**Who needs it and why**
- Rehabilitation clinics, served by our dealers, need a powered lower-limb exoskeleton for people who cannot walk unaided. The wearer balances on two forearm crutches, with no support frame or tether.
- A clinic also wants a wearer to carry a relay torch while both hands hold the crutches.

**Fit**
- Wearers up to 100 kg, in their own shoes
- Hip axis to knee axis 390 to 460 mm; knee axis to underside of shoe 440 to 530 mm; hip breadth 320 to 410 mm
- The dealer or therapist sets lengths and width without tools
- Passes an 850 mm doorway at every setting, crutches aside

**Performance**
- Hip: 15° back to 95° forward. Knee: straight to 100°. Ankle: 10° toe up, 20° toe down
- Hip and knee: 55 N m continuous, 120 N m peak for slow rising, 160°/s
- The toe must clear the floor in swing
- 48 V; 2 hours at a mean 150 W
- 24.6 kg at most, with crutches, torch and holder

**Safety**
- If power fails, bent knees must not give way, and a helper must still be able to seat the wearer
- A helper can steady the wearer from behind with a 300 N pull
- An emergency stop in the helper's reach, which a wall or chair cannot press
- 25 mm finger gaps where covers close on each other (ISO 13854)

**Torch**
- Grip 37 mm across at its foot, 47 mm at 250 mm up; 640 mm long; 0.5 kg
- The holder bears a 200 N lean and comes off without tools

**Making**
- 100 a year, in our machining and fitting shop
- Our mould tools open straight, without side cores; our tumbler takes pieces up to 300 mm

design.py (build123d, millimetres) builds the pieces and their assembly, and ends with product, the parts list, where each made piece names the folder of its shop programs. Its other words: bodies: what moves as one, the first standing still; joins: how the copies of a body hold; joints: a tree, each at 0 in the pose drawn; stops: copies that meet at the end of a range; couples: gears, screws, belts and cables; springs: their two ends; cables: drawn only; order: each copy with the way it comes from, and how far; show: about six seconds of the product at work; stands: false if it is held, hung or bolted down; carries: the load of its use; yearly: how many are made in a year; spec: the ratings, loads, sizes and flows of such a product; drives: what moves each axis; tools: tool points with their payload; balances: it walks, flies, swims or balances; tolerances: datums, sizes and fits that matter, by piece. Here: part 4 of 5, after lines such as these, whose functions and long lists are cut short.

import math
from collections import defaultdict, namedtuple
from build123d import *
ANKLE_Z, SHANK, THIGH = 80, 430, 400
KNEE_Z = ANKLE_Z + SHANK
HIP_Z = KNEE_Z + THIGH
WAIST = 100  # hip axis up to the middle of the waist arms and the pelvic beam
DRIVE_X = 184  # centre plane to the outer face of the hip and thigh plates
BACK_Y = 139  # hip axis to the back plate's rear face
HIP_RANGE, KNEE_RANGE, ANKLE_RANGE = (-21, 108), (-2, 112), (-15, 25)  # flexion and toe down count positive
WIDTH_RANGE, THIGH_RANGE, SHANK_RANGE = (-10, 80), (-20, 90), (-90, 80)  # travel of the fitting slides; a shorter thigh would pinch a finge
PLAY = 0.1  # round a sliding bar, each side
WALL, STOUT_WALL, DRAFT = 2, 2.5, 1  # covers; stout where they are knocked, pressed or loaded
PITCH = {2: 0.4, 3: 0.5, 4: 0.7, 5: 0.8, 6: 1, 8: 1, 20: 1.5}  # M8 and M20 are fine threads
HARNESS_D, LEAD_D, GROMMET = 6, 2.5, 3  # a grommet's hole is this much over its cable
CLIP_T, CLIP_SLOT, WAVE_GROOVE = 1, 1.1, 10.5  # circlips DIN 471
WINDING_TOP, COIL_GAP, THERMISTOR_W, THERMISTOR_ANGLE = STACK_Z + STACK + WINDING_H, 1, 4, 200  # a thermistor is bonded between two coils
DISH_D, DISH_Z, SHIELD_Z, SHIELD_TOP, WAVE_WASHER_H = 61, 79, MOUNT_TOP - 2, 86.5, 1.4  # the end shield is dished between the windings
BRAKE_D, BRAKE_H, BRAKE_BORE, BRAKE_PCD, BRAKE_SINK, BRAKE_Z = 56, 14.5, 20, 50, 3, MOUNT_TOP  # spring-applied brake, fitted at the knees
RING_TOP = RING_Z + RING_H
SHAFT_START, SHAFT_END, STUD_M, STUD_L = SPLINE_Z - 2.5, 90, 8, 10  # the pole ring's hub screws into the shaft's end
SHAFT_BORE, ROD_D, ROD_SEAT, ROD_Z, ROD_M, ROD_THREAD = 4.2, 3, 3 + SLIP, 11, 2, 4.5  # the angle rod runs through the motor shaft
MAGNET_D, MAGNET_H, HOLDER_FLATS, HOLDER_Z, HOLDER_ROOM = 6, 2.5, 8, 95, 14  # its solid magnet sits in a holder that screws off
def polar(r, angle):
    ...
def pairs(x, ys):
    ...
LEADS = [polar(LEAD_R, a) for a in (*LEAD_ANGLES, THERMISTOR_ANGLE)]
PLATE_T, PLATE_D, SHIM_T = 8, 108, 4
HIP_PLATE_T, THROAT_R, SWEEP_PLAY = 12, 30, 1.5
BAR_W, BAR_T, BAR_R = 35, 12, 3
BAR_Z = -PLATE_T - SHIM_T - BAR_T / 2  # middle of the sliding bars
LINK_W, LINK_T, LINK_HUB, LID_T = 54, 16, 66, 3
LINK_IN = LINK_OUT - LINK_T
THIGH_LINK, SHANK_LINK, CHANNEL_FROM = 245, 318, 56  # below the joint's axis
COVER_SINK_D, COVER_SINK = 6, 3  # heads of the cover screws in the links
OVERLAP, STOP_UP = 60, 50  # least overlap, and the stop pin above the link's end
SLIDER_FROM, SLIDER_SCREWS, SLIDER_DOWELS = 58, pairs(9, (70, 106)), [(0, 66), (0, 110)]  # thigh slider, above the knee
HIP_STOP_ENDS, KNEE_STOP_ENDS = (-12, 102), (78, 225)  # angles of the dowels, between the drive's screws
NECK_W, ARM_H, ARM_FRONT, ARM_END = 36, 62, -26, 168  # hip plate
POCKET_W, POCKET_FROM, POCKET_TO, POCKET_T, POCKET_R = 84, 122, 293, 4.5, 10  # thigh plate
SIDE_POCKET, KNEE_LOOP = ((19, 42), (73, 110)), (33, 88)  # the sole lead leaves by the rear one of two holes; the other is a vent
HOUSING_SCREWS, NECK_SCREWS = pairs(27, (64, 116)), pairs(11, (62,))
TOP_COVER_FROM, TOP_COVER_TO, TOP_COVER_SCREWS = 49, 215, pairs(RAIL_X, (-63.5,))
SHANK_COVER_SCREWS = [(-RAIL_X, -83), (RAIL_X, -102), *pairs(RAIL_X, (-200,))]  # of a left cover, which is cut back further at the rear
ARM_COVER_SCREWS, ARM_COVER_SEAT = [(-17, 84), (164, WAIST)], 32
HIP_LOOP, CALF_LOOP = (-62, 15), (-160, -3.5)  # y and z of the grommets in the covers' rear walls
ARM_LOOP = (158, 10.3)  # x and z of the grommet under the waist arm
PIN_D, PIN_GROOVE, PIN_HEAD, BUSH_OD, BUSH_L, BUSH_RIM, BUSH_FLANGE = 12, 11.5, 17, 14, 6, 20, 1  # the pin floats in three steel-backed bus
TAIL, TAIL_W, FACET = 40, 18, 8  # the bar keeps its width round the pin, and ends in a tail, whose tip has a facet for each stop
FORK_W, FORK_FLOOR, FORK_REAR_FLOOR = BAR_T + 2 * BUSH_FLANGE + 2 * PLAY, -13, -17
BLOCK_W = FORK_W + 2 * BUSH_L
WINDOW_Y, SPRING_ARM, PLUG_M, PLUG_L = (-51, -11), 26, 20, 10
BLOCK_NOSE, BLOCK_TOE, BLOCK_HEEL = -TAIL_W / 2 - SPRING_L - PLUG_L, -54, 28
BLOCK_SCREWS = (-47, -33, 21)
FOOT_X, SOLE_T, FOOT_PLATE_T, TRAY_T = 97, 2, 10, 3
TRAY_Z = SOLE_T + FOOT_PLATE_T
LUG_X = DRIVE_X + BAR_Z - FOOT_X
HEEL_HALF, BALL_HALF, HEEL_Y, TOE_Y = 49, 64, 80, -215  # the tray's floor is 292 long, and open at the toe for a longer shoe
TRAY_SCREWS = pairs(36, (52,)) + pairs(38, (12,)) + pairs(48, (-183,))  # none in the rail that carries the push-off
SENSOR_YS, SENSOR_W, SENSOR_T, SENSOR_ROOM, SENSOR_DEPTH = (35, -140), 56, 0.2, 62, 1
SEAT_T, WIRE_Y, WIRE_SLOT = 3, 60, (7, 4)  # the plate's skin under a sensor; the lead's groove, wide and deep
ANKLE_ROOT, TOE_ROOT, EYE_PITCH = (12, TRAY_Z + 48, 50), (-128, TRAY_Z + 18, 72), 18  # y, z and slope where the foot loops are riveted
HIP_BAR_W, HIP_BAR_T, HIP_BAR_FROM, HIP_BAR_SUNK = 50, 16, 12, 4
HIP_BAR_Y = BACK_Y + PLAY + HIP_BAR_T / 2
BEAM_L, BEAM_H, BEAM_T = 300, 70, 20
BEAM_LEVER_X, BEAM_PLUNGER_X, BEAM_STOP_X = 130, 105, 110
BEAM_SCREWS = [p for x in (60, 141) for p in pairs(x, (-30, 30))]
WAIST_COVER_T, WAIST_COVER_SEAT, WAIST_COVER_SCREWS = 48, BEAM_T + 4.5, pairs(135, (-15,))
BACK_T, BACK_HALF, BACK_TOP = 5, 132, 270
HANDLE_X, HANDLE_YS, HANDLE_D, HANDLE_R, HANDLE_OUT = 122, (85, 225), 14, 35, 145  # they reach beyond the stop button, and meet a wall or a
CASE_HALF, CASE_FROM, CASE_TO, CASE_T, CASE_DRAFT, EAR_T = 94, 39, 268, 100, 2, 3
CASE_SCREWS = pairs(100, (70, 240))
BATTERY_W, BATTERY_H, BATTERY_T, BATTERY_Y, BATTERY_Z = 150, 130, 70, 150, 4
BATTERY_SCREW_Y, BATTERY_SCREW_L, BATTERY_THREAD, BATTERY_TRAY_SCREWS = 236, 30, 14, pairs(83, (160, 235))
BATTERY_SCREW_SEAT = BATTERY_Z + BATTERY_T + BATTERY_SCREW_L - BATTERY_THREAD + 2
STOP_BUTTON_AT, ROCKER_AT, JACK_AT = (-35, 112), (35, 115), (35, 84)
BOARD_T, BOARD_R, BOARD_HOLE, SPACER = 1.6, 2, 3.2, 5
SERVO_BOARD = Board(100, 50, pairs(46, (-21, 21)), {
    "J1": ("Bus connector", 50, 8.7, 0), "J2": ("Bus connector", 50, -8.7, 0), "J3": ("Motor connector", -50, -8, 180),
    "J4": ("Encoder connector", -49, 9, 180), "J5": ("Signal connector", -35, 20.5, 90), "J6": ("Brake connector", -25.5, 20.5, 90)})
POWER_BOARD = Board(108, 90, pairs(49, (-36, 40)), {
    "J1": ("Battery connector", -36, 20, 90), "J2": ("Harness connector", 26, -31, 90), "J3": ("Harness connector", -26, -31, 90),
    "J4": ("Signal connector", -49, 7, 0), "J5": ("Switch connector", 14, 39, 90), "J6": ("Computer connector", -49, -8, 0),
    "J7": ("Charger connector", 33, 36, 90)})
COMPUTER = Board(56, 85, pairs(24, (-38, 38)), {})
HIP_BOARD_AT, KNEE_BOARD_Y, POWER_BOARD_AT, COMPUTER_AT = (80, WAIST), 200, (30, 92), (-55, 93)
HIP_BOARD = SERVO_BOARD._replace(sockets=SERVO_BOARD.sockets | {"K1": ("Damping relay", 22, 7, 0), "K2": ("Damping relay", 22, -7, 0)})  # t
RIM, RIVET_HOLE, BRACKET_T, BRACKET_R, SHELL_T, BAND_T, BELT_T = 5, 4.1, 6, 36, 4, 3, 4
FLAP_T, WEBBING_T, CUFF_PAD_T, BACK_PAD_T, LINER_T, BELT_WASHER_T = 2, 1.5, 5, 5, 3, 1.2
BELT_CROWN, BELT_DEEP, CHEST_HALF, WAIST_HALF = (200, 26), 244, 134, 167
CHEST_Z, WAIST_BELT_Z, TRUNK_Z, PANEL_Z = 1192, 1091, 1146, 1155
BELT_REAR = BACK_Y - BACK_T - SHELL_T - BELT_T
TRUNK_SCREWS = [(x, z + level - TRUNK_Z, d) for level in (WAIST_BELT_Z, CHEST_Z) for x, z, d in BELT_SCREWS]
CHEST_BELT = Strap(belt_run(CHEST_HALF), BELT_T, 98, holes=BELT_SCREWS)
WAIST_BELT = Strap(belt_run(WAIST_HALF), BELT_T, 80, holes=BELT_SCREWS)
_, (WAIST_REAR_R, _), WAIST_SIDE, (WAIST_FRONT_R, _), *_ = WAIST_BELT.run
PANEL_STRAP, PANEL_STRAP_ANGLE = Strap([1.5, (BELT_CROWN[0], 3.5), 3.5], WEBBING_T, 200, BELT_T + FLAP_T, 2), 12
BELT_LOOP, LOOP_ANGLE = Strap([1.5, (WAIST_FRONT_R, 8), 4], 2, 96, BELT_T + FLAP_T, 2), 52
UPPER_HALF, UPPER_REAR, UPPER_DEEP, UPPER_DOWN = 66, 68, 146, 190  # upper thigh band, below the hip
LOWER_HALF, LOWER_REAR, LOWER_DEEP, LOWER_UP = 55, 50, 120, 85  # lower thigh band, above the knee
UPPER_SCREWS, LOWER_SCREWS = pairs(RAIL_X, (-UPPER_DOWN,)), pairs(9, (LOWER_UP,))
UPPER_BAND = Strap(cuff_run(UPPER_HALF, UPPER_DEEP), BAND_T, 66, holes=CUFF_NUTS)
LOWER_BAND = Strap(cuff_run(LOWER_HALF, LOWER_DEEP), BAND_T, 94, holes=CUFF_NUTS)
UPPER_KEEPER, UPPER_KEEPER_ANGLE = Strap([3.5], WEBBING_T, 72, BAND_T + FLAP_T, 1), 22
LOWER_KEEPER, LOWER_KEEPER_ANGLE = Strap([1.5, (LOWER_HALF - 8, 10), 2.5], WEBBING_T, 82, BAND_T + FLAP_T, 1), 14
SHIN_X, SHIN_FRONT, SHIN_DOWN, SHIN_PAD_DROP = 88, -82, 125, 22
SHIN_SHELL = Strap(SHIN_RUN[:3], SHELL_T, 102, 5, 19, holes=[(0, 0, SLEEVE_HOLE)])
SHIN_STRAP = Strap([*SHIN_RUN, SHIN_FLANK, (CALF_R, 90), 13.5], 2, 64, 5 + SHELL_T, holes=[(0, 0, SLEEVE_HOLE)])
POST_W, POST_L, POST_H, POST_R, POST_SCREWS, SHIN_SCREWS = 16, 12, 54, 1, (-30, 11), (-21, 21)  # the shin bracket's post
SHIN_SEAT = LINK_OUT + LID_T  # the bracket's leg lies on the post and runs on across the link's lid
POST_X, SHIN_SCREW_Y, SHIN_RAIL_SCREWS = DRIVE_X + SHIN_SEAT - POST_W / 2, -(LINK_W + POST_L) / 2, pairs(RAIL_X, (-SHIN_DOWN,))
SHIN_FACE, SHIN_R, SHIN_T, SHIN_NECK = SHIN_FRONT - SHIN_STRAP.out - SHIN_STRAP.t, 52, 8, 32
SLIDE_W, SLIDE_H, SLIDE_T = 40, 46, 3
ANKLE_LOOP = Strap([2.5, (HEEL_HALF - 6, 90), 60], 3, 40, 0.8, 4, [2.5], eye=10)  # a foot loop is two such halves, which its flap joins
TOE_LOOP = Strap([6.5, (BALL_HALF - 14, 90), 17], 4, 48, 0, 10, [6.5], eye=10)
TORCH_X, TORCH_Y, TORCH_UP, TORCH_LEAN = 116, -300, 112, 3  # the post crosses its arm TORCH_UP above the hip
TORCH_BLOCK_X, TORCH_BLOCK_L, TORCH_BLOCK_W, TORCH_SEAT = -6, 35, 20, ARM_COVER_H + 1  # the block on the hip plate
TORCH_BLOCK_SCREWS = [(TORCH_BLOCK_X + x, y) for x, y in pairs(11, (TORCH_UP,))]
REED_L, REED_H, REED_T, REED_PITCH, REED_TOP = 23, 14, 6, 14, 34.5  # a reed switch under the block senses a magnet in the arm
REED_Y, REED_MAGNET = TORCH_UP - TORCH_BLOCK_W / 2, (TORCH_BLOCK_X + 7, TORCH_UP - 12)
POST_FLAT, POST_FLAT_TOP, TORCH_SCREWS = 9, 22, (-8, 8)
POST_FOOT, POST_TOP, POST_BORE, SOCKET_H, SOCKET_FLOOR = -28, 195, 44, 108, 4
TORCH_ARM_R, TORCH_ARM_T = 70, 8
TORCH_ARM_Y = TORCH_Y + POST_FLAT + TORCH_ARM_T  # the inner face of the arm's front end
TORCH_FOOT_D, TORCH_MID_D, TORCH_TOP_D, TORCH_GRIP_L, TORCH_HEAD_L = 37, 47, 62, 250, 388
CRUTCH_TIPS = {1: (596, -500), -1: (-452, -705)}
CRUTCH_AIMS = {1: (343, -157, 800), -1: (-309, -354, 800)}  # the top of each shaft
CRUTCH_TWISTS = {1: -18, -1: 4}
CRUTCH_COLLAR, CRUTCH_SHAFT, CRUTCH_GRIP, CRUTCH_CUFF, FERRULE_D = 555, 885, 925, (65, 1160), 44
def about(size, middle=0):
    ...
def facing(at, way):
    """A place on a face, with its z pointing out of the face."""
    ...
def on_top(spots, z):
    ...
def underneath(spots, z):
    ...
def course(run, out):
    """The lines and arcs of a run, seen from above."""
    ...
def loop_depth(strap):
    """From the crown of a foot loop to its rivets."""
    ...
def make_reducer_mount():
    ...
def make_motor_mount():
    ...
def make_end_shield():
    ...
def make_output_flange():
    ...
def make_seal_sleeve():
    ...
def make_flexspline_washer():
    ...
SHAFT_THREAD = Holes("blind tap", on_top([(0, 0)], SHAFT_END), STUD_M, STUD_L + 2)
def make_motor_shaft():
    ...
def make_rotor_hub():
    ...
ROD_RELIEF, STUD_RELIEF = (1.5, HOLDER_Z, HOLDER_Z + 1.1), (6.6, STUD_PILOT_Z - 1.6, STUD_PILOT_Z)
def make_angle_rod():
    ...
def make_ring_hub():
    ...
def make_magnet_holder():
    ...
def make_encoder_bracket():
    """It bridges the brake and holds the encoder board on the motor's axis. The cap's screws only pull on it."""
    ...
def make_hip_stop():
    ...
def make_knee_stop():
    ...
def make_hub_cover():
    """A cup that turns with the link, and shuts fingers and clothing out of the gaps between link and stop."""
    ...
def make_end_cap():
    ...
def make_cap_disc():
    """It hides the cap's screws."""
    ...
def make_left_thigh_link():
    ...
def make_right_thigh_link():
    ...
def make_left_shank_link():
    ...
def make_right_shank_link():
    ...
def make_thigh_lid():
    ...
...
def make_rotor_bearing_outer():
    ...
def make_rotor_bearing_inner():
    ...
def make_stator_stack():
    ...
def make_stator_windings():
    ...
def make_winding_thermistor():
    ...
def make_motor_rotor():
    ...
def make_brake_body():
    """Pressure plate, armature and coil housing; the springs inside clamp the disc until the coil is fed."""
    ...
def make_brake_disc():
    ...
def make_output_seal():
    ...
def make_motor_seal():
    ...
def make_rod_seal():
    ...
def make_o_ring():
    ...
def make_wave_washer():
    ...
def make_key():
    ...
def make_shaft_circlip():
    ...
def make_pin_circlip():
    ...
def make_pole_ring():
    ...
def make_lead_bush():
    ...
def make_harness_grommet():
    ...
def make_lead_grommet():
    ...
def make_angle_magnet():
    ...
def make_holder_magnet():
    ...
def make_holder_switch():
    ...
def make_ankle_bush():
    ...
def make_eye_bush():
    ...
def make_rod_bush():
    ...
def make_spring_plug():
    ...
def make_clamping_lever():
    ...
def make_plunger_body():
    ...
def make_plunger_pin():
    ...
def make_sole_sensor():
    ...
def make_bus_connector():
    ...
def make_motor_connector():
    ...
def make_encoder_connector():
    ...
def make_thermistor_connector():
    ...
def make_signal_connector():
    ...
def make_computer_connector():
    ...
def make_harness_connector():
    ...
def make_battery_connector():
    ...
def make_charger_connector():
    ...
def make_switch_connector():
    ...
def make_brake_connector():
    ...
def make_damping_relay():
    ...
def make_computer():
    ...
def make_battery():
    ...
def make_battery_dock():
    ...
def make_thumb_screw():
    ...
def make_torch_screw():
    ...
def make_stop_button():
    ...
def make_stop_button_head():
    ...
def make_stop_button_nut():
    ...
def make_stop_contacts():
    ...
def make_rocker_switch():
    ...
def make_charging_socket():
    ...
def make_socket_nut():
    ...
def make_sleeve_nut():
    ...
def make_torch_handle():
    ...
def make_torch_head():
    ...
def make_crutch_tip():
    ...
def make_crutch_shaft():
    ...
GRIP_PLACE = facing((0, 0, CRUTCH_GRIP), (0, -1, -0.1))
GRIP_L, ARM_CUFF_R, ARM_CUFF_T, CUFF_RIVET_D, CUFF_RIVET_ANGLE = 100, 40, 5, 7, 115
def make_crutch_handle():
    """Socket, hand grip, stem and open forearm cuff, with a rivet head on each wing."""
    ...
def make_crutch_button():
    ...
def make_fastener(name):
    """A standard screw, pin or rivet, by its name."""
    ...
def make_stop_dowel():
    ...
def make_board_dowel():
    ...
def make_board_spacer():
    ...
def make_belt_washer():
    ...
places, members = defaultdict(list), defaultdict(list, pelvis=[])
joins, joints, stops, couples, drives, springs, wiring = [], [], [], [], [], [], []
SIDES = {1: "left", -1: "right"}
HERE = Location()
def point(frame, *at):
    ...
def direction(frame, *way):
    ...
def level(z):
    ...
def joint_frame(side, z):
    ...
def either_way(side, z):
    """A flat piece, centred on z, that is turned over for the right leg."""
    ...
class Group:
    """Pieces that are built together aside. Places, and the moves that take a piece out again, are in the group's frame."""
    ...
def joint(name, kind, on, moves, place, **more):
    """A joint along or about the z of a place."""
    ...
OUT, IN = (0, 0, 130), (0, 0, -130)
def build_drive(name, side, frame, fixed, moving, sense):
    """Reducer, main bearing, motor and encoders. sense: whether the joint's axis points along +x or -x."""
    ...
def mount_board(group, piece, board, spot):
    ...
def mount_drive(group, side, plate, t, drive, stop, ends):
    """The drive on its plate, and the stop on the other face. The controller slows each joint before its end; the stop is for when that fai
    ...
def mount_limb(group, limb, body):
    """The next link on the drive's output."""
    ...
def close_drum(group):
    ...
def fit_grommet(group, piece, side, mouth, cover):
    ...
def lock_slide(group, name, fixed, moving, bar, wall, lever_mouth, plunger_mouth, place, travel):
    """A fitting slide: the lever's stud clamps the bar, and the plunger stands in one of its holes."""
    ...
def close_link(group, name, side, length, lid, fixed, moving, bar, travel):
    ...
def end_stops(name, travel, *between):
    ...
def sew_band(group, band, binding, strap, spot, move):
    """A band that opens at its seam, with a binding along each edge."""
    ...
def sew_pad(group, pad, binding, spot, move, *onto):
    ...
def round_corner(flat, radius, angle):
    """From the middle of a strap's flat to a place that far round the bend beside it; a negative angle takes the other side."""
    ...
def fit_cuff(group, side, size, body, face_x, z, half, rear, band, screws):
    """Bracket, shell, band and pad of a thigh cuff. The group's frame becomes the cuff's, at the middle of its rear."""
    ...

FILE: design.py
def build_foot(side):
    name = SIDES[side]
    body, carrier = f"{name} foot", f"{name} lower shank"
    ankle = Group(f"{name} ankle", joint_frame(side, ANKLE_Z) * level(BAR_Z), carrier)
    flat = either_way(side, 0)
    fork = ankle.put("Ankle block", flat, body=body)
    for way in (1, -1):
        ankle.put("Ankle bush", facing((0, 0, -way * FORK_W / 2), (0, 0, way)), (0, 0, way * (BUSH_L + PLAY)), (0, 60, 0), body=body, press=fork)
    eye = Group(f"{name} shank bar", ankle.frame, carrier)
    bar = eye.put("Shank bar", flat)
    eye.put("Eye bush", level(-BAR_T / 2), OUT, press=bar)
    ankle.take(eye, (0, 80, 0))
    ankle.put("Ankle pin", HERE, OUT)
    ankle.put("Pin circlip", level(-BLOCK_W / 2 - CLIP_T), IN)
    ankle.body = body
    spring = ankle.fasten("Ankle spring", [flat * facing((-TAIL_W / 2, -SPRING_ARM, 0), (-1, 0, 0))])[0]
    ankle.fasten("Spring plug", [flat * mouth for mouth in SPRING_MOUTH])
    springs.append({"copy": spring, "from": [carrier, point(ankle.frame * flat, -TAIL_W / 2, -SPRING_ARM, 0)],
                    "to": [body, point(ankle.frame * flat, BLOCK_NOSE + PLUG_L, -SPRING_ARM, 0)]})

    foot = Group(body, Pos(side * FOOT_X, 0, 0), body)
    plate = foot.put(f"{name.title()} foot plate", level(SOLE_T))
    for y in SENSOR_YS:
        sensor = foot.put("Sole sensor", Pos(0, y, TRAY_Z), OUT, glue=plate)
        foot.put("Sensor pad", Pos(0, y, TRAY_Z + SENSOR_T), OUT, glue=sensor)
    foot.put("Foot tray", level(TRAY_Z), OUT)
    foot.fasten("Sunk screw M3x10", on_top(TRAY_SCREWS, TRAY_Z + TRAY_T))
    for part, loop, (y, z, slope), half in (("Ankle", ANKLE_LOOP, ANKLE_ROOT, HEEL_HALF), ("Toe", TOE_LOOP, TOE_ROOT, BALL_HALF)):
        crown = Pos(0, y, z) * Rot(-slope, 90 - 90 * side, 0) * Pos(0, -loop_depth(loop), 0)
        away = direction(crown, 0, -150, 0)
        halves = {way: foot.put(f"{part} loop", crown * Rot(0, 90 - 90 * way * side, 0) * Pos(half - loop.run[1][0] - loop.run[0], 0), away) for way in (1, -1)}
        for way, copy in halves.items():
            foot.fasten(f"Rivet 4x{loop.t + TRAY_T}", [level(TRAY_Z) * mouth * level(loop.t) for mouth in tray_mouths((y, z, slope), half, way)], stake=copy)
        sew_pad(foot, f"{part} flap", f"{part} flap binding", crown, away, *halves.values())
    foot.take(ankle, (side * 60, 0, 0))
    foot.fasten("Sunk screw M5x20", underneath([(side * LUG_X, y) for y in BLOCK_SCREWS], SOLE_T))
    foot.put("Sole", either_way(side, SOLE_T / 2), IN, glue=plate)
    return foot, bar, fork

def build_shank(side):
    name = SIDES[side]
    body, lower = f"{name} shank", f"{name} lower shank"
    shank = Group(body, joint_frame(side, KNEE_Z), body)
    link = shank.put(f"{name.title()} shank link", HERE)
    pin = shank.fasten("Dowel 5x8", [Pos(0, STOP_UP - SHANK_LINK, LINK_IN)], press=link)[0]
    foot, bar, fork = build_foot(side)
    shank.take(foot, (0, 0, 40))
    close_link(shank, f"{name} shank length", side, SHANK_LINK, "Shank lid", body, lower, bar, SHANK_RANGE)
    end_stops(f"{name} shank length", SHANK_RANGE, pin, bar)
    joint(f"{name} ankle", "hinge", lower, f"{name} foot", facing((side * (DRIVE_X + BAR_Z), 0, ANKLE_Z), (1, 0, 0)), range=ANKLE_RANGE)
    end_stops(f"{name} ankle", ANKLE_RANGE, fork, bar)
    post = Pos(0, -SHIN_DOWN, 0) * either_way(side, POST_X - DRIVE_X)
    shank.put("Shin post", post, (-side * 60, 0, 0))
    shank.fasten("Cap screw M4x20", [post * facing((-LINK_W / 2 - POST_L, y, 0), (-1, 0, 0)) for y in POST_SCREWS])
    shin = Group(f"{name} shin cuff", Pos(side * SHIN_X, SHIN_FRONT, KNEE_Z - SHIN_DOWN) * Rot(0, 90 - 90 * side, 0), body)
    face, forward = SHIN_FACE - SHIN_FRONT, (0, -60, 0)
    shank.put("Shin bracket", shank.frame.inverse() * shin.frame * Pos(0, face, 0), OUT)
    for screw, spots in (("Button screw M5x16", SHIN_LEG_SCREWS[:2]), ("Button screw M5x20", SHIN_LEG_SCREWS[2:])):
        shank.fasten(screw, on_top([(side * x, y - SHIN_DOWN) for x, y in spots], SHIN_SEAT + SHIN_T))
    fit_grommet(shank, "Lead grommet", side, CALF_MOUTH, shank.put(f"{name.title()} shank cover", HERE, OUT))
    shank.fasten("Cover screw 2.9x25", underneath([(side * x, y) for x, y in SHANK_COVER_SCREWS], LINK_IN + COVER_SINK))

    shell = shin.put("Shin shell", HERE)
    shin.fasten("Sleeve nut", [facing((0, -SHIN_SHELL.out, 0), (0, 1, 0))])
    sew_pad(shin, "Shin pad", "Shin pad binding", Rot(0, 90 - 90 * side, 0) * level(-SHIN_PAD_DROP), (0, 100, 0), shell)
    shin.put("Shin liner", HERE, (0, 100, 0), glue=f"Shin pad-{len(places['Shin pad'])}")
    strap = shin.put("Shin strap", HERE, (0, 0, side * 150))
    for z in about(SHIN_STRAP.high + RIM):
        shin.put("Shin strap binding", level(z), (0, 0, math.copysign(150, z)), sew=strap)
    shin.put("Shin flap", Pos(0, (course(SHIN_STRAP.run, 0)[-1] @ 1).Y) * Rot(0, 0, 180), (0, 60, 0), sew=strap)
    shank.take(shin, (0, 0, -200))
    shank.frame = shin.frame
    plate = Pos(0, face - SHIN_T, 0) * Rot(90, 0, 0)
    slide = shank.put("Shin slide", plate, forward)
    shank.fasten("Dowel 5x10", [plate * at for at in on_top(SLIDE_PINS, SLIDE_T - 10)], press=slide)
    shank.fasten("Button screw M6x18", [plate * level(SLIDE_T)])
    return shank, link


def build_thigh(side):
    name = SIDES[side]
    body, lower, shank_body = f"{name} thigh", f"{name} lower thigh", f"{name} shank"
    hip_frame, knee_frame = joint_frame(side, HIP_Z), joint_frame(side, KNEE_Z)
    thigh = Group(body, hip_frame, body)
    link = thigh.put(f"{name.title()} thigh link", HERE)
    pin = thigh.fasten("Dowel 5x8", [Pos(0, STOP_UP - THIGH_LINK, LINK_IN)], press=link)[0]
    bar = thigh.put("Thigh slider", Pos(0, -THIGH, 0) * either_way(side, BAR_Z), OUT, body=lower)
    close_link(thigh, f"{name} thigh length", side, THIGH_LINK, "Thigh lid", body, lower, bar, THIGH_RANGE)
    end_stops(f"{name} thigh length", THIGH_RANGE, pin, bar)
    thigh.fasten("Dowel 5x20", [Pos(x, y - THIGH, -20) for x, y in SLIDER_DOWELS], body=lower, press=bar)
    thigh.put("Slider shim", Pos(0, -THIGH, -PLATE_T - SHIM_T), OUT, body=lower)

    knee = Group(f"{name} knee", knee_frame, lower)
    joint(knee.name, "hinge", lower, shank_body, facing((side * DRIVE_X, 0, KNEE_Z), (1, 0, 0)), range=KNEE_RANGE)
    plate = knee.put("Thigh plate", HERE)
    knee.fasten("Lead grommet", underneath([(side * KNEE_LOOP[0], KNEE_LOOP[1])], -PLATE_T), 20, snap=plate)
    drive, sensor_plugs = build_drive(knee.name, side, knee_frame, lower, shank_body, 1)
    stop = mount_drive(knee, side, plate, PLATE_T, drive, "Knee stop", KNEE_STOP_ENDS)
    plugs = mount_board(knee, "Servo board", SERVO_BOARD, Pos(0, KNEE_BOARD_Y, -POCKET_T) * Rot(0, 0, 90))
    thigh.take(knee, OUT)
    fit_grommet(thigh, "Harness grommet", side, HIP_MOUTH, thigh.put(f"{name.title()} top cover", HERE, OUT))
    thigh.fasten("Cover screw 2.9x25", underneath(TOP_COVER_SCREWS, LINK_IN + COVER_SINK))

    thigh.frame, thigh.body = knee_frame, lower
    thigh.fasten("Cap screw M6x22", on_top(SLIDER_SCREWS, 0))
    thigh.put("Thigh housing", HERE, OUT)
    thigh.fasten("Cover screw 2.9x16", underneath(HOUSING_SCREWS, -PLATE_T))
    close_drum(thigh)
    shank, shank_link = build_shank(side)
    mount_limb(thigh, shank, shank_body)
    end_stops(knee.name, KNEE_RANGE, shank_link, stop)

    band = fit_cuff(thigh, side, "Lower", lower, DRIVE_X + BAR_Z - BAR_T / 2, KNEE_Z + LOWER_UP, LOWER_HALF, LOWER_REAR, LOWER_BAND, LOWER_SCREWS)
    front = Pos(0, LOWER_DEEP, 0) * Rot(0, 0, 180)
    sew_pad(thigh, "Lower flap", "Lower flap binding", front, (0, 100, 0), band)
    thigh.put("Lower keeper", front * round_corner(8, LOWER_HALF - 8, -LOWER_KEEPER_ANGLE), (0, 60, 0), sew=f"Lower flap-{len(places['Lower flap'])}")
    band = fit_cuff(thigh, side, "Upper", body, DRIVE_X + LINK_IN, HIP_Z - UPPER_DOWN, UPPER_HALF, UPPER_REAR, UPPER_BAND, UPPER_SCREWS)
    front = Pos(0, UPPER_DEEP, 0) * Rot(0, 0, 180)
    flap = thigh.put("Upper flap", front, (0, 120, 0), sew=band)
    thigh.put("Upper keeper", front * round_corner(8, UPPER_HALF - 8, -UPPER_KEEPER_ANGLE), (0, 60, 0), sew=flap)
    return thigh, link, plugs | sensor_plugs


TORCH_OFF = {"torch screw": 360, "torch holder": 700}  # one turn frees the holder; it is drawn off forward, beyond the foot's reach


def build_leg(side):
    name = SIDES[side]
    arm, thigh_body = f"{name} waist arm", f"{name} thigh"
    leg = Group(f"{name} leg", joint_frame(side, HIP_Z), arm)
    # While the holder switch senses the torch holder, the controller stops the left hip at 85 degrees, short of the post; the full range needs it off
    first = {"after": TORCH_OFF} if side > 0 else {}
    joint(f"{name} hip", "hinge", arm, thigh_body, facing((side * DRIVE_X, 0, HIP_Z), (-1, 0, 0)), range=HIP_RANGE, **first)
    plate = leg.put(f"{name.title()} hip plate", HERE)
    if side > 0:
        fit_torch_block(leg)
    drive, sensor_plugs = build_drive(f"{name} hip", side, leg.frame, arm, thigh_body, -1)
    stop = mount_drive(leg, side, plate, HIP_PLATE_T, drive, "Hip stop", HIP_STOP_ENDS)
    plugs = mount_board(leg, "Servo board", HIP_BOARD, Pos(side * HIP_BOARD_AT[0], HIP_BOARD_AT[1], 0) * Rot(0, 0, 90 - 90 * side))
    thigh, link, knee_plugs = build_thigh(side)
    mount_limb(leg, thigh, thigh_body)
    end_stops(f"{name} hip", HIP_RANGE, link, stop)
    leg.put("Hip drum", HERE, OUT)
    leg.fasten("Cover screw 2.9x19", underneath(NECK_SCREWS, -HIP_PLATE_T))
    close_drum(leg)
    return leg, plugs | sensor_plugs, knee_plugs


BACK_FRAME = Location(Plane((0, BACK_Y, HIP_Z + WAIST), x_dir=(-1, 0, 0), z_dir=(0, 1, 0)))


def build_pelvis(robot):
    beam = robot.put("Pelvic beam", HERE)
    bars = {}
    for side in SIDES:
        pin = robot.fasten("Dowel 5x20", [Pos(-side * BEAM_STOP_X, 0)], press=beam)[0]
        bars[side] = robot.put("Hip slider", Location(Plane((0, 0, HIP_BAR_Y - BACK_Y), x_dir=(0, -1, 0), z_dir=(0, 0, side))), IN, body=f"{SIDES[side]} waist arm")
        end_stops(f"{SIDES[side]} hip width", WIDTH_RANGE, pin, bars[side])
    robot.put("Back plate", HERE, IN)
    robot.fasten("Button screw M5x16", underneath(BEAM_SCREWS, -BACK_T))
    for side, name in SIDES.items():
        mouths = [Location(Plane((-side * x, -BEAM_H / 2, HIP_BAR_Y - BACK_Y), x_dir=(0, 0, 1), z_dir=(0, -1, 0))) for x in (BEAM_LEVER_X, BEAM_PLUNGER_X)]
        lock_slide(robot, f"{name} hip width", "pelvis", f"{name} waist arm", bars[side], (BEAM_H - HIP_BAR_W) / 2, *mouths,
                   facing((side * BEAM_L / 2, HIP_BAR_Y, HIP_Z + WAIST), (side, 0, 0)), WIDTH_RANGE)
        handle = Group(f"{name} handle", robot.frame * Pos(side * HANDLE_X, 0), "pelvis")
        bow = handle.put("Handle", Pos(0, sum(HANDLE_YS) / 2))
        for y in HANDLE_YS:
            handle.put("Handle plug", Pos(0, y), (0, 0, -60), glue=bow)
        robot.take(handle, OUT)
    robot.fasten("Button screw M6x16", underneath(pairs(HANDLE_X, HANDLE_YS), -BACK_T))


def fit_belts(robot):
    robot.frame, forward = Pos(0, BELT_REAR, 0) * Rot(0, 0, 180), (0, 300, 0)
    robot.put("Trunk shell", level(TRUNK_Z), forward)
    waist = sew_band(robot, "Waist belt", "Waist binding", WAIST_BELT, level(WAIST_BELT_Z), forward)
    chest = sew_band(robot, "Chest belt", "Chest binding", CHEST_BELT, level(CHEST_Z), forward)
    seats = [facing((x, 0, TRUNK_Z + z), (0, 1, 0)) for x, z, _ in TRUNK_SCREWS]
    robot.fasten("Belt washer", seats)
    robot.fasten("Button screw M5x14", [seat * level(BELT_WASHER_T) for seat in seats])
    pad = robot.put("Back pad", level(TRUNK_Z), (0, 40, 0), (0, 0, 250), sew=chest)
    robot.put("Back liner", level(TRUNK_Z), (0, 40, 0), (0, 0, 250), sew=pad)
    front = Pos(0, BELT_DEEP, 0) * Rot(0, 0, 180)
    waist_flap = robot.put("Waist flap", level(WAIST_BELT_Z) * front, forward, sew=waist)
    chest_flap, straps = robot.put("Chest flap", level(CHEST_Z) * front, forward, sew=chest), []
    for side in SIDES:
        straps.append(robot.put("Panel strap", level(TRUNK_Z) * front * round_corner(8, BELT_CROWN[0], side * PANEL_STRAP_ANGLE), forward, sew=chest_flap))
        flank = level(WAIST_BELT_Z) * Rot(0, 90 - 90 * side, 0) * Pos(WAIST_HALF, WAIST_REAR_R + WAIST_SIDE / 2, 0)
        sew_pad(robot, "Belt tab", "Tab binding", flank * Rot(180, 0, 90), (side * 60, 0, 0), waist)
        loop = flank * Pos(-WAIST_FRONT_R, WAIST_SIDE / 2, 0) * Rot(0, 0, 90 + LOOP_ANGLE) * Pos(0, -WAIST_FRONT_R, 0)
        robot.put("Belt loop", loop, direction(loop, 0, -60, 0), sew=waist_flap)
    sew_pad(robot, "Chest panel", "Panel binding", level(PANEL_Z) * front, forward, *straps)


def fit_back_unit(robot):
    robot.frame = BACK_FRAME
    plugs = mount_board(robot, "Power board", POWER_BOARD, Pos(*POWER_BOARD_AT))
    mount_board(robot, "Computer", COMPUTER, Pos(*COMPUTER_AT))
    robot.put("Battery tray", HERE, OUT)
    robot.fasten("Button screw M3x8", on_top(BATTERY_TRAY_SCREWS, 4))
    robot.put("Battery dock", DOCK_PLACE, (0, 150, 0))
    robot.fasten("Cover screw 2.9x9.5", [DOCK_PLACE * screw for screw in DOCK_SCREWS], 150)
    robot.put("Waist cover", HERE, OUT)
    robot.fasten("Button screw M3x8", on_top(WAIST_COVER_SCREWS, WAIST_COVER_SEAT))
    case = Group("back case", BACK_FRAME, "pelvis")
    shell = case.put("Back case", HERE)
    case.step([case.place(part, Pos(*STOP_BUTTON_AT, CASE_T)) for part in ("Stop button", "Stop button head")], OUT)
    case.put("Stop button nut", Pos(*STOP_BUTTON_AT, CASE_T - STOUT_WALL + 2), IN)
    case.put("Stop contacts", Pos(*STOP_BUTTON_AT, CASE_T), IN)
    case.put("Rocker switch", Pos(*ROCKER_AT, CASE_T), OUT, snap=shell)
    case.put("Charging socket", Pos(*JACK_AT, CASE_T), OUT)
    case.put("Socket nut", Pos(*JACK_AT, CASE_T - STOUT_WALL - 4), IN)
    robot.take(case, OUT)
    robot.fasten("Button screw M3x8", on_top(CASE_SCREWS, EAR_T))
    robot.put("Battery", Pos(0, BATTERY_Y, BATTERY_Z), (0, 150, 0))
    robot.fasten("Thumb screw", [Pos(0, BATTERY_SCREW_Y, BATTERY_SCREW_SEAT)])
    return plugs


def fit_torch_block(leg):
    tongue = leg.put("Torch block", HERE, OUT)
    leg.fasten("Sunk screw M6x25", underneath(TORCH_BLOCK_SCREWS, -HIP_PLATE_T))
    leg.put("Holder switch", HERE, (0, -40, 0))
    leg.fasten("Button screw M3x10", [mouth * level(REED_T) for mouth in REED_SCREWS])
    end_stops("torch holder", [0], "Torch arm-1", tongue)


def fit_torch(robot):
    robot.frame, robot.body = joint_frame(1, HIP_Z), "left waist arm"
    holder = Group("torch holder", Pos(TORCH_X, TORCH_Y, HIP_Z + TORCH_UP), "torch holder")
    arm = holder.put("Torch arm", Pos(0, TORCH_ARM_Y - TORCH_Y, 0))
    holder.fasten("Holder magnet", [holder.frame.inverse() * robot.frame * Pos(*REED_MAGNET, TORCH_SEAT)], glue=arm)
    holder.frame *= Rot(0, -TORCH_LEAN, 0)
    post = holder.put("Torch post", HERE, (0, -60, 0))
    holder.fasten("Button screw M6x20", [facing((0, TORCH_ARM_Y - TORCH_Y, z), (0, 1, 0)) for z in TORCH_SCREWS])
    socket = holder.put("Torch socket", level(POST_TOP), OUT, glue=post)
    robot.take(holder, (-400, 0, 0))
    seat = Pos(TORCH_BLOCK_X, TORCH_UP, TORCH_SEAT + TORCH_ARM_T)
    screw = robot.fasten("Torch screw", [seat], body="torch screw")[0]
    joint("torch screw", "screw", robot.body, "torch screw", robot.frame * seat, pitch=PITCH[6], range=[0, TORCH_OFF["torch screw"]])
    joint(holder.body, "slide", robot.body, holder.body, robot.frame * seat * Rot(0, -90, 0), range=[0, TORCH_OFF[holder.body]], comes_out=True,
          after={"torch screw": TORCH_OFF["torch screw"]}, holds_by=[screw, arm])
    robot.frame, robot.body = holder.frame * level(POST_TOP + SOCKET_FLOOR), holder.body
    torch = [robot.place("Torch handle", HERE), robot.place("Torch head", level(TORCH_GRIP_L))]
    robot.step(torch, OUT)
    joins.append([torch[0], socket, "rests"])


def stand_crutch(robot, side):
    tip = Vector(*CRUTCH_TIPS[side], 0)
    way = (Vector(CRUTCH_AIMS[side]) - tip).normalized()
    lift = Vector(0, 0, FERRULE_D / 2 * math.hypot(way.X, way.Y))
    robot.frame, robot.body = Location(Plane(tip + lift, x_dir=Vector(0, 1, 0).cross(way), z_dir=way)) * Rot(0, 0, CRUTCH_TWISTS[side]), f"{SIDES[side]} crutch"
    parts = [robot.place(f"Crutch {part}", HERE) for part in ("handle", "shaft", "tip")] + [robot.place("Crutch button", GRIP_PLACE * level(GRIP_L))]
    robot.step(parts, (side * 200, 0, 0))
    joint(robot.body, "slide", "pelvis", robot.body, facing(CRUTCH_AIMS[side], (side, 0, 0)), range=[0, 200], loose=True)


# ================================================================ cables
def lay(d, finish, *stretches):
    """A cable through corners (x, y, z[, radius]); each stretch gives its body, its frame and its corners."""
    corners = [(body, Vector(point(frame, *c[:3])), c[3] if len(c) > 3 else 3 * d) for body, frame, some in stretches for c in some]
    ways = [(b[1] - a[1]).normalized() for a, b in zip(corners, corners[1:])]
    through = [(*corners[0][:2], ways[0])]
    for (body, at, radius), before, after in zip(corners[1:], ways, ways[1:]):
        reach = radius * math.tan(math.radians(before.get_angle(after)) / 2)
        through += [(body, at - before * reach, before), (body, at + after * reach, after)]
    through.append((*corners[-1][:2], ways[-1]))
    kept = [b for a, b in zip(through, through[1:]) if (b[1] - a[1]).dot(b[2]) > 0.5]
    wiring.append({"d": d, "finish": finish, "through": [[body, point(HERE, at), direction(HERE, way)] for body, at, way in through[:1] + kept]})


WAY_Y, WAY_Z, ENCODER_WAY = 49, 15.5, 4.9  # the wires run down the housings' notch and out over the reducer mount's rim


def wire_drive(body, frame, plugs, phase_way, encoder_way):
    start, top = WINDING_TOP, SHIELD_TOP + 7.5
    for k, (x, y), colour in zip((1, 0, -1), LEADS, ("red", "yellow", "blue")):
        lay(2, f"{colour} plastic", (body, frame, [(x, y, start), (x, y, top), (2.2 * k, WAY_Y, top), (2.2 * k, WAY_Y, WAY_Z), *phase_way(k, *plugs["J3"])]))
    x, y, z = plugs["thermistor"]
    lay(1, "white plastic", (body, frame, [(*LEADS[-1], start), (*LEADS[-1], top - 2), (x - 4.5, y, z - 6), (x - 4.5, y, z), (x, y, z)]))
    x, y, z = plugs["encoder"]
    lay(3, "grey plastic", (body, frame, [(x, y, z), (x, 26, z), (18, 40, z - 5), (ENCODER_WAY, WAY_Y + 0.3, z - 7), (ENCODER_WAY, WAY_Y + 0.3, WAY_Z), *encoder_way(*plugs["J4"])]))


def wire_leg(side, source, hip, knee):
    name, s = SIDES[side], side
    arm, thigh, lower, shank, foot = (f"{name} {part}" for part in ("waist arm", "thigh", "lower thigh", "shank", "foot"))
    at_hip, at_knee, on_floor = joint_frame(side, HIP_Z), joint_frame(side, KNEE_Z), Pos(side * FOOT_X, 0, SOLE_T)
    wire_drive(arm, at_hip, hip, lambda k, x, y, z: [(2.2 * k, 62, WAY_Z), (2.2 * k, 76, z), (2.2 * k, y - 3.5 * k * s, z), (x, y - 3.5 * k * s, z)],
               lambda x, y, z: [(ENCODER_WAY, 84, WAY_Z), (s * 12, min(y, 98), WAY_Z), (s * 23, y, z), (x, y, z)])
    wire_drive(lower, at_knee, knee, lambda k, x, y, z: [(2.2 * k, 114, WAY_Z), (x + 3.5 * k, 132, z), (x + 3.5 * k, y, z)],
               lambda x, y, z: [(ENCODER_WAY, 70, WAY_Z), (ENCODER_WAY, 85, WAY_Z + 5), (x, 112, WAY_Z + 5), (x, 138, z), (x, y, z)])
    (x, y, z), top, lane = knee["J6"], BRAKE_Z + BRAKE_H - 3, -ENCODER_WAY
    lay(2, "white plastic", (lower, at_knee, [(*polar(BRAKE_D / 2, 121), top), (*polar(44, 121), top), (lane, WAY_Y + 0.3, top), (lane, WAY_Y + 0.3, WAY_Z),
                                              (lane, 66, WAY_Z), (-15, 100, WAY_Z), (-12, y - 18, z + 10), (x, y, z + 10), (x, y, z)]))
    if s > 0:
        (x, y, z), start, high = hip["J5"], (TORCH_BLOCK_X + REED_L / 2, REED_Y - REED_T / 2), REED_TOP - 4
        lay(2, "white plastic", (arm, at_hip, [(*start, high), (26, start[1], high), (x, y, high - 4), (x, y, z)]))

    (x, y, z), feed, onward, entry = source, *sorted((hip["J1"], hip["J2"]), key=lambda p: -p[1]), max(knee["J1"], knee["J2"], key=lambda p: s * p[0])
    # Each slide's travel lies as a loop under its cover; the loops behind hip, knee and ankle take up the swing.
    behind, layer, rise, turn = ARM_END + 6, *((32, 25, x + 78) if s > 0 else (z + 18, 18, x - 78))
    lay(HARNESS_D, "black rubber", ("pelvis", BACK_FRAME, [source, (x, y, z + rise), (x, 14, layer), (turn, 14, layer), (turn, -22, layer), (-s * 60, -22, layer),
                                                          (-s * 115, feed[1] - WAIST, behind - BACK_Y)]), (arm, at_hip, [(s * behind, *feed[1:]), feed]))
    (drop, out_z), (y, z), over = ARM_LOOP, HIP_LOOP, 22
    lay(HARNESS_D, "black rubber", (arm, at_hip, [onward, (s * drop, *onward[1:]), (s * drop, 35, out_z, 30), (s * 105, 0, out_z, 30)]),
        (thigh, at_hip, [(s * 105, -140, z), (s * 66, -140, z), (s * 66, y, z), (s * 24, y, z), (s * 27, -205, over, 25), (-s * 28, -205, over, 25)]),
        (lower, at_knee, [(-s * 28, entry[1] + 22, over), (entry[0], entry[1] + 22, entry[2]), entry]))

    (x, y, z), (out_x, out_y), (in_y, in_z), (heel, ball) = knee["J5"], KNEE_LOOP, CALF_LOOP, SENSOR_YS
    half, film, low, fork = SENSOR_W / 2, FOOT_PLATE_T + SENSOR_T / 2, WIRE_SLOT[1] / 2, -10
    lay(LEAD_D, "black rubber", (lower, at_knee, [knee["J5"], (x, y, z + 8), (x, y - 25, z + 8), (s * 18, 116, 25), (s * out_x, out_y, 22), (s * out_x, out_y, BAR_Z),
                                                  (s * 66, out_y, BAR_Z, 15)]),
        (shank, at_knee, [(s * 66, in_y, in_z, 25), (-s * 16, in_y, in_z), (-s * 16, -275, 0), (0, -275, 0), (0, -215, 0), (s * 20, -215, 0), (s * 22, -355, -5, 20)]),
        (foot, on_floor, [(s * 72, WIRE_Y, 88, 30), (s * 62, WIRE_Y, low, 10), (0, WIRE_Y, low), (0, fork, low)]))
    for edge, way in ((heel - half, -1), (ball + half, 1)):
        lay(0.8, "black plastic", (foot, on_floor, [(0, fork, low), (0, fork - 6, low), (0, fork - 6, film - 1), (0, edge + 5 * way, film - 1), (0, edge, film)]))


def wire_back_unit(plugs):
    def lead(d, finish, *corners):
        lay(d, finish, ("pelvis", BACK_FRAME, corners))

    def down_to(plug, shift, height):
        x, y, z = plugs[plug]
        return (x + shift, y, height), (x + shift, y, z)

    # The leads of what sits in the case lie in service loops: the case lifts 130 with their plugs still in.
    dock = BATTERY_Z + BATTERY_T / 2
    for k, colour in ((1, "red plastic"), (-1, "black plastic")):
        lead(3.5, colour, *((plugs["J1"][0] + 3.6 * k, BATTERY_Y - y, dock) for y in (10, 15)), *down_to("J1", 3.6 * k, dock + 5))
        x, y = ROCKER_AT
        lead(1.5, colour, (x + 3.5 * k, y, CASE_T - 17.1), (x + 3.5 * k, y, 72 + k), (20, 58, 72 + k), (80, 58, 66 + k), *down_to("J5", k, 60 + k))
        x, y = JACK_AT
        lead(2, colour, (x + 2 * k, y, CASE_T - 13), (x + 2 * k, y, 60 + k), (2, 100, 60 + k), (2, 54, 60 + k), (76, 54, 54 + k), *down_to("J7", 2.5 * k, 48 + k))
        x, y = STOP_BUTTON_AT
        lead(2.5, "yellow plastic", (x + 5 * k, y + 14, CASE_T - 47), (x + 5 * k, y + 14, 42 - 1.5 * k), (-80, y + 14, 42 - 1.5 * k), (-80, 56, 42 - 1.5 * k),
             (-22, 56, 42 - 1.5 * k), *down_to("J4", 1.3 * k, 36 - 1.5 * k))
    x, y = COMPUTER_AT[0] + 22, COMPUTER_AT[1] - 20
    lead(3, "grey plastic", (x, y, SPACER + 9), (x, y, 28), *down_to("J6", 0, 28))


def build_robot():
    robot = Group("robot", BACK_FRAME, "pelvis")
    build_pelvis(robot)
    fit_belts(robot)
    plugs = fit_back_unit(robot)
    wire_back_unit(plugs)
    for side, socket in ((1, "J3"), (-1, "J2")):
        leg, hip_plugs, knee_plugs = build_leg(side)
        robot.frame, robot.body = leg.frame, leg.body
        robot.take(leg, (0, 0, 300))
        robot.fasten("Cap screw M6x25", on_top([(side * x, y) for x, y in HIP_PLATE_SCREWS], 0))
        wire_leg(side, plugs[socket], hip_plugs, knee_plugs)
        robot.put(f"{SIDES[side].title()} arm cover", HERE, OUT)
        robot.fasten("Cap screw M3x40", on_top([(side * x, y) for x, y in ARM_COVER_SCREWS], ARM_COVER_SEAT))
    fit_torch(robot)
    for side in SIDES:
        stand_crutch(robot, side)
    return robot.steps


order = build_robot()

STRIDE = [(0, 0, 0), (-12, 3, -15), (32, 62, -12), (22, 4, 18)]
HIGH_STEP = (72, 88, -10)


def pose(left, right, seconds):
    return {"move": {f"{side} {axis}": angle for side, leg in zip(SIDES.values(), (left, right)) for axis, angle in zip(("hip", "knee", "ankle"), leg)}, "seconds": seconds}


def copies(name, piece):
    return [place * piece for place in places[name]]


STANDARDS = {"Cap screw": "ISO4762", "Button screw": "ISO7380", "Sunk screw": "ISO10642", "Cover screw": "TAPPING", "Dowel": "ISO2338", "Rivet": "RIVET"}
FASTENERS = {name: name.replace(kind, standard) for name in places for kind, standard in STANDARDS.items() if name.startswith(kind)}


def fasteners(name):
    return copies(name, make_fastener(FASTENERS[name]))


if __name__ == "__main__":
    assembly = Compound(children=[
        *copies("Pelvic beam", make_pelvic_beam()),  # Pelvic beam
        *copies("Hip slider", make_hip_slider()),  # Hip slider
        *copies("Back plate", make_back_plate()),  # Back plate
        *copies("Clamping lever", make_clamping_lever()),  # Clamping lever
        *copies("Plunger body", make_plunger_body()),  # Plunger body
        *copies("Plunger pin", make_plunger_pin()),  # Plunger pin
        *copies("Handle", make_handle()),  # Handle
        *copies("Handle plug", make_handle_plug()),  # Handle plug
        *copies("Trunk shell", make_trunk_shell()),  # Trunk shell
        *copies("Waist belt", make_waist_belt()),  # Waist belt
        *copies("Waist binding", make_waist_binding()),  # Waist binding
        *copies("Chest belt", make_chest_belt()),  # Chest belt
        *copies("Chest binding", make_chest_binding()),  # Chest binding
        *copies("Belt washer", make_belt_washer()),  # Belt washer
        *copies("Back pad", make_back_pad()),  # Back pad
        *copies("Back liner", make_back_liner()),  # Back liner
        *copies("Waist flap", make_waist_flap()),  # Waist flap
        *copies("Chest flap", make_chest_flap()),  # Chest flap
        *copies("Panel strap", make_panel_strap()),  # Panel strap
        *copies("Belt tab", make_belt_tab()),  # Belt tab
        *copies("Tab binding", make_tab_binding()),  # Tab binding
        *copies("Belt loop", make_belt_loop()),  # Belt loop
        *copies("Chest panel", make_chest_panel()),  # Chest panel
        *copies("Panel binding", make_panel_binding()),  # Panel binding
        *copies("Board spacer", make_board_spacer()),  # Board spacer
        *copies("Power board", make_power_board()),  # Power board
        *copies("Battery connector", make_battery_connector()),  # Battery connector
        *copies("Harness connector", make_harness_connector()),  # Harness connector
        *copies("Signal connector", make_signal_connector()),  # Signal connector
        *copies("Switch connector", make_switch_connector()),  # Switch connector
        *copies("Computer connector", make_computer_connector()),  # Computer connector
        *copies("Charger connector", make_charger_connector()),  # Charger connector
        *copies("Computer", make_computer()),  # Computer
        *copies("Battery tray", make_battery_tray()),  # Battery tray

        *copies("Battery dock", make_battery_dock()),  # Battery dock
        *copies("Waist cover", make_waist_cover()),  # Waist cover
        *copies("Back case", make_back_case()),  # Back case
        *copies("Stop button", make_stop_button()),  # Stop button
        *copies("Stop button head", make_stop_button_head()),  # Stop button head
        *copies("Stop button nut", make_stop_button_nut()),  # Stop button nut
        *copies("Stop contacts", make_stop_contacts()),  # Stop contacts
        *copies("Rocker switch", make_rocker_switch()),  # Rocker switch
        *copies("Charging socket", make_charging_socket()),  # Charging socket
        *copies("Socket nut", make_socket_nut()),  # Socket nut
        *copies("Battery", make_battery()),  # Battery
        *copies("Thumb screw", make_thumb_screw()),  # Thumb screw
        *copies("Left hip plate", make_left_hip_plate()),  # Left hip plate
        *copies("Torch block", make_torch_block()),  # Torch block
        *copies("Holder switch", make_holder_switch()),  # Holder switch
        *copies("Reducer mount", make_reducer_mount()),  # Reducer mount
        *copies("Output flange", make_output_flange()),  # Output flange
        *copies("Angle rod", make_angle_rod()),  # Angle rod
        *copies("Main bearing outer", make_main_bearing_outer()),  # Main bearing outer
        *copies("Main bearing inner", make_main_bearing_inner()),  # Main bearing inner
        *copies("Inner ring shim", make_inner_ring_shim()),  # Inner ring shim
        *copies("Seal sleeve", make_seal_sleeve()),  # Seal sleeve
        *copies("Flexspline", make_flexspline()),  # Flexspline
        *copies("Flexspline washer", make_flexspline_washer()),  # Flexspline washer
        *copies("Circular spline", make_circular_spline()),  # Circular spline
        *copies("O ring", make_o_ring()),  # O ring
        *copies("Motor shaft", make_motor_shaft()),  # Motor shaft
        *copies("Rotor hub", make_rotor_hub()),  # Rotor hub
        *copies("Motor rotor", make_motor_rotor()),  # Motor rotor
        *copies("Rod seal", make_rod_seal()),  # Rod seal
        *copies("Motor mount", make_motor_mount()),  # Motor mount
        *copies("Motor seal", make_motor_seal()),  # Motor seal
        *copies("Stator stack", make_stator_stack()),  # Stator stack
        *copies("Stator windings", make_stator_windings()),  # Stator windings
        *copies("Winding thermistor", make_winding_thermistor()),  # Winding thermistor
        *copies("Rotor bearing outer", make_rotor_bearing_outer()),  # Rotor bearing outer
        *copies("Rotor bearing inner", make_rotor_bearing_inner()),  # Rotor bearing inner
        *copies("Key", make_key()),  # Key
        *copies("Wave generator", make_wave_generator()),  # Wave generator
        *copies("Shaft circlip", make_shaft_circlip()),  # Shaft circlip
        *copies("Wave washer", make_wave_washer()),  # Wave washer
        *copies("End shield", make_end_shield()),  # End shield
        *copies("Lead bush", make_lead_bush()),  # Lead bush
        *copies("Ring hub", make_ring_hub()),  # Ring hub
        *copies("Rod bush", make_rod_bush()),  # Rod bush
        *copies("Pole ring", make_pole_ring()),  # Pole ring
        *copies("Magnet holder", make_magnet_holder()),  # Magnet holder
        *copies("Angle magnet", make_angle_magnet()),  # Angle magnet
        *copies("Encoder bracket", make_encoder_bracket()),  # Encoder bracket
        *copies("Board dowel", make_board_dowel()),  # Board dowel
        *copies("Encoder board", make_encoder_board()),  # Encoder board
        *copies("Encoder connector", make_encoder_connector()),  # Encoder connector
        *copies("Thermistor connector", make_thermistor_connector()),  # Thermistor connector
        *copies("Output seal", make_output_seal()),  # Output seal
        *copies("Outer ring shim", make_outer_ring_shim()),  # Outer ring shim
        *copies("Hip stop", make_hip_stop()),  # Hip stop
        *copies("Stop dowel", make_stop_dowel()),  # Stop dowel
        *copies("Servo board", make_servo_board()),  # Servo board
        *copies("Bus connector", make_bus_connector()),  # Bus connector
        *copies("Motor connector", make_motor_connector()),  # Motor connector
        *copies("Damping relay", make_damping_relay()),  # Damping relay
        *copies("Brake connector", make_brake_connector()),  # Brake connector
        *copies("Left thigh link", make_left_thigh_link()),  # Left thigh link
        *copies("Thigh slider", make_thigh_slider()),  # Thigh slider
        *copies("Thigh lid", make_thigh_lid()),  # Thigh lid
        *copies("Slider shim", make_slider_shim()),  # Slider shim
        *copies("Thigh plate", make_thigh_plate()),  # Thigh plate
        *copies("Lead grommet", make_lead_grommet()),  # Lead grommet
        *copies("Brake body", make_brake_body()),  # Brake body
        *copies("Brake disc", make_brake_disc()),  # Brake disc
        *copies("Knee stop", make_knee_stop()),  # Knee stop
        *copies("Left top cover", make_left_top_cover()),  # Left top cover
        *copies("Harness grommet", make_harness_grommet()),  # Harness grommet
        *copies("Thigh housing", make_thigh_housing()),  # Thigh housing
        *copies("End cap", make_end_cap()),  # End cap
        *copies("Cap disc", make_cap_disc()),  # Cap disc
        *copies("Left shank link", make_left_shank_link()),  # Left shank link
        *copies("Ankle block", make_ankle_block()),  # Ankle block
        *copies("Ankle bush", make_ankle_bush()),  # Ankle bush
        *copies("Shank bar", make_shank_bar()),  # Shank bar
        *copies("Eye bush", make_eye_bush()),  # Eye bush
        *copies("Ankle pin", make_ankle_pin()),  # Ankle pin
        *copies("Pin circlip", make_pin_circlip()),  # Pin circlip
        *copies("Ankle spring", make_ankle_spring()),  # Ankle spring
        *copies("Spring plug", make_spring_plug()),  # Spring plug
        *copies("Left foot plate", make_left_foot_plate()),  # Left foot plate
        *copies("Sole sensor", make_sole_sensor()),  # Sole sensor
        *copies("Sensor pad", make_sensor_pad()),  # Sensor pad
        *copies("Foot tray", make_foot_tray()),  # Foot tray
        *copies("Ankle loop", make_ankle_loop()),  # Ankle loop
        *copies("Ankle flap", make_ankle_flap()),  # Ankle flap
        *copies("Ankle flap binding", make_ankle_flap_binding()),  # Ankle flap binding
        *copies("Toe loop", make_toe_loop()),  # Toe loop
        *copies("Toe flap", make_toe_flap()),  # Toe flap
        *copies("Toe flap binding", make_toe_flap_binding()),  # Toe flap binding
        *copies("Sole", make_sole()),  # Sole
        *copies("Shank lid", make_shank_lid()),  # Shank lid
        *copies("Shin post", make_shin_post()),  # Shin post
        *copies("Shin bracket", make_shin_bracket()),  # Shin bracket
        *copies("Left shank cover", make_left_shank_cover()),  # Left shank cover
        *copies("Shin shell", make_shin_shell()),  # Shin shell
        *copies("Sleeve nut", make_sleeve_nut()),  # Sleeve nut
        *copies("Shin pad", make_shin_pad()),  # Shin pad
        *copies("Shin pad binding", make_shin_pad_binding()),  # Shin pad binding
        *copies("Shin liner", make_shin_liner()),  # Shin liner
        *copies("Shin strap", make_shin_strap()),  # Shin strap
        *copies("Shin strap binding", make_shin_strap_binding()),  # Shin strap binding
        *copies("Shin flap", make_shin_flap()),  # Shin flap
        *copies("Shin slide", make_shin_slide()),  # Shin slide
        *copies("Hub cover", make_hub_cover()),  # Hub cover
        *copies("Lower bracket", make_lower_bracket()),  # Lower bracket
        *copies("Lower shell", make_lower_shell()),  # Lower shell
        *copies("Lower band", make_lower_band()),  # Lower band
        *copies("Lower binding", make_lower_binding()),  # Lower binding
        *copies("Lower pad", make_lower_pad()),  # Lower pad
        *copies("Lower flap", make_lower_flap()),  # Lower flap
        *copies("Lower flap binding", make_lower_flap_binding()),  # Lower flap binding
        *copies("Lower keeper", make_lower_keeper()),  # Lower keeper
        *copies("Upper bracket", make_upper_bracket()),  # Upper bracket
        *copies("Upper shell", make_upper_shell()),  # Upper shell
        *copies("Upper band", make_upper_band()),  # Upper band
        *copies("Upper binding", make_upper_binding()),  # Upper binding
        *copies("Upper pad", make_upper_pad()),  # Upper pad
        *copies("Upper flap", make_upper_flap()),  # Upper flap
        *copies("Upper keeper", make_upper_keeper()),  # Upper keeper
        *copies("Hip drum", make_hip_drum()),  # Hip drum
        *copies("Left arm cover", make_left_arm_cover()),  # Left arm cover
        *copies("Right hip plate", make_right_hip_plate()),  # Right hip plate
        *copies("Right thigh link", make_right_thigh_link()),  # Right thigh link
        *copies("Right top cover", make_right_top_cover()),  # Right top cover
        *copies("Right shank link", make_right_shank_link()),  # Right shank link
        *copies("Right foot plate", make_right_foot_plate()),  # Right foot plate
        *copies("Right shank cover", make_right_shank_cover()),  # Right shank cover
        *copies("Right arm cover", make_right_arm_cover()),  # Right arm cover
        *copies("Torch arm", make_torch_arm()),  # Torch arm
        *copies("Holder magnet", make_holder_magnet()),  # Holder magnet
        *copies("Torch post", make_torch_post()),  # Torch post
        *copies("Torch socket", make_torch_socket()),  # Torch socket
        *copies("Torch screw", make_torch_screw()),  # Torch screw
        *copies("Torch handle", make_torch_handle()),  # Torch handle
        *copies("Torch head", make_torch_head()),  # Torch head
        *copies("Crutch handle", make_crutch_handle()),  # Crutch handle
        *copies("Crutch shaft", make_crutch_shaft()),  # Crutch shaft
        *copies("Crutch tip", make_crutch_tip()),  # Crutch tip
        *copies("Crutch button", make_crutch_button()),  # Crutch button
        *fasteners("Button screw M3x10"),  # Button screw M3x10
        *fasteners("Button screw M3x20"),  # Button screw M3x20
        *fasteners("Button screw M3x6"),  # Button screw M3x6
        *fasteners("Button screw M3x8"),  # Button screw M3x8
        *fasteners("Button screw M4x10"),  # Button screw M4x10
        *fasteners("Button screw M5x14"),  # Button screw M5x14
        *fasteners("Button screw M5x16"),  # Button screw M5x16
        *fasteners("Button screw M5x20"),  # Button screw M5x20
        *fasteners("Button screw M6x14"),  # Button screw M6x14
        *fasteners("Button screw M6x16"),  # Button screw M6x16
        *fasteners("Button screw M6x18"),  # Button screw M6x18
        *fasteners("Button screw M6x20"),  # Button screw M6x20
        *fasteners("Cap screw M3x16"),  # Cap screw M3x16
        *fasteners("Cap screw M3x40"),  # Cap screw M3x40
        *fasteners("Cap screw M4x12"),  # Cap screw M4x12
        *fasteners("Cap screw M4x16"),  # Cap screw M4x16
        *fasteners("Cap screw M4x20"),  # Cap screw M4x20
        *fasteners("Cap screw M4x55"),  # Cap screw M4x55
        *fasteners("Cap screw M5x16"),  # Cap screw M5x16
        *fasteners("Cap screw M5x20"),  # Cap screw M5x20
        *fasteners("Cap screw M6x22"),  # Cap screw M6x22
        *fasteners("Cap screw M6x25"),  # Cap screw M6x25
        *fasteners("Cover screw 2.9x16"),  # Cover screw 2.9x16
        *fasteners("Cover screw 2.9x19"),  # Cover screw 2.9x19
        *fasteners("Cover screw 2.9x25"),  # Cover screw 2.9x25
        *fasteners("Cover screw 2.9x9.5"),  # Cover screw 2.9x9.5
        *fasteners("Dowel 4x12"),  # Dowel 4x12
        *fasteners("Dowel 5x10"),  # Dowel 5x10
        *fasteners("Dowel 5x16"),  # Dowel 5x16
        *fasteners("Dowel 5x20"),  # Dowel 5x20
        *fasteners("Dowel 5x8"),  # Dowel 5x8
        *fasteners("Rivet 4x6"),  # Rivet 4x6
        *fasteners("Rivet 4x7"),  # Rivet 4x7
        *fasteners("Sunk screw M3x10"),  # Sunk screw M3x10
        *fasteners("Sunk screw M5x20"),  # Sunk screw M5x20
        *fasteners("Sunk screw M6x25"),  # Sunk screw M6x25
    ])


def made(material, finish, *names, **more):
    return {name: {"folder": name.lower().replace(" ", "_"), "material": material, "finish": finish, **more} for name in names}


def bought(name, material, finish, grams, **more):
    return {"bought": name, "material": material, "finish": finish, "grams": grams, **more}


def thread(male, d, pitch, z0, z1, y=0):
    return [{"male": male, "d": d, "pitch": pitch, "from": [0, y, z0], "to": [0, y, z1]}]


RED, WHITE, SILVER, CHAMPAGNE = "#e01820 paint", "#eeeeee paint", "#d4d8de paint", "#b8a08c anodised aluminium"
GREY, PALE, SLATE, DARK = "#8e96a6 fabric", "#a4aebc fabric", "#767e94 fabric", "#23252f fabric"
REDUCER = "strain wave reducer, cup component set 25, 80 to 1, 63 N m"
MOTOR = "frameless torque motor 85 x 13, bore 51, 1.4 N m"
MAIN_BEARING = "crossed roller bearing 50 x 80 x 13, split outer ring, 20.9 kN"
PLUNGER = "index plunger M8x1, short thread, pin 4, travel 4, with rest position"
BRAKE = "spring-applied holding brake 56 x 14.5, 1.32 N m, square bore 12, 24 V to release, 1.4 W held"
STOP_BUTTON = "emergency stop button 22 mm, 40 mm head, twist release, 2 NC"
CRUTCH, TORCH = "forearm crutch with radio button in the grip", "relay torch"

product = {
    "name": "Lower-limb rehabilitation exoskeleton",
    "yearly": 100,
    "pieces": {
        **made("aluminium 7075-T6", "aluminium", "Reducer mount", "Motor mount", "End shield", "Output flange", "Rotor hub", "Hip stop", "Knee stop", "Thigh plate", "Left hip plate",
               "Right hip plate", "Thigh slider", "Shank bar", "Hip slider", "Pelvic beam", "Ankle block", "Shin post", "Torch block", "Back plate",
               "Upper bracket", "Lower bracket", "Shin bracket"),
        **made("aluminium 7075-T6", CHAMPAGNE, "Left thigh link", "Right thigh link", "Left shank link", "Right shank link", "Thigh lid", "Shank lid"),
        **made("aluminium 6061-T6", "aluminium", "Slider shim", "Encoder bracket", "Shin slide", "Handle plug"),
        **made("aluminium 7075-T6", "#1c1c22 anodised aluminium", "Left foot plate", "Right foot plate"),
        **made("aluminium 6061-T6", WHITE, "Torch post"),
        **made("aluminium 6061-T4", WHITE, "Handle"),
        **made("aluminium 7075-T6", WHITE, "Torch arm"),
        **made("stainless steel 420", "stainless steel", "Motor shaft", threads=thread(False, STUD_M, PITCH[STUD_M], SHAFT_END, SHAFT_END - SHAFT_THREAD.depth)),
        **made("aluminium 7075-T6", "aluminium", "Ring hub", threads=thread(True, STUD_M, PITCH[STUD_M], STUD_RELIEF[1], SHAFT_END - STUD_L)),
        **made("stainless steel 304", "stainless steel", "Angle rod", threads=thread(True, ROD_M, PITCH[ROD_M], ROD_RELIEF[2], HOLDER_Z + ROD_THREAD)),
        **made("brass C360", "brass", "Magnet holder", threads=thread(False, ROD_M, PITCH[ROD_M], HOLDER_Z, RING_TOP - MAGNET_H)),
        **made("stainless steel 303", "stainless steel", "Ankle pin"),
        **made("aluminium 7075-T6", "grey anodised aluminium", "Seal sleeve"),
        **made("stainless steel 304", "stainless steel", "Flexspline washer"),
        **made("spring steel", "steel", "Ankle spring"),
        **made("PC-ABS", RED, "Hip drum", "Thigh housing"),
        **made("PC-ABS", SILVER, "End cap", "Hub cover"),
        **made("PC-ABS V0", "white plastic", "Back case"),
        **made("PA6-GF30", "black plastic", "Foot tray"),
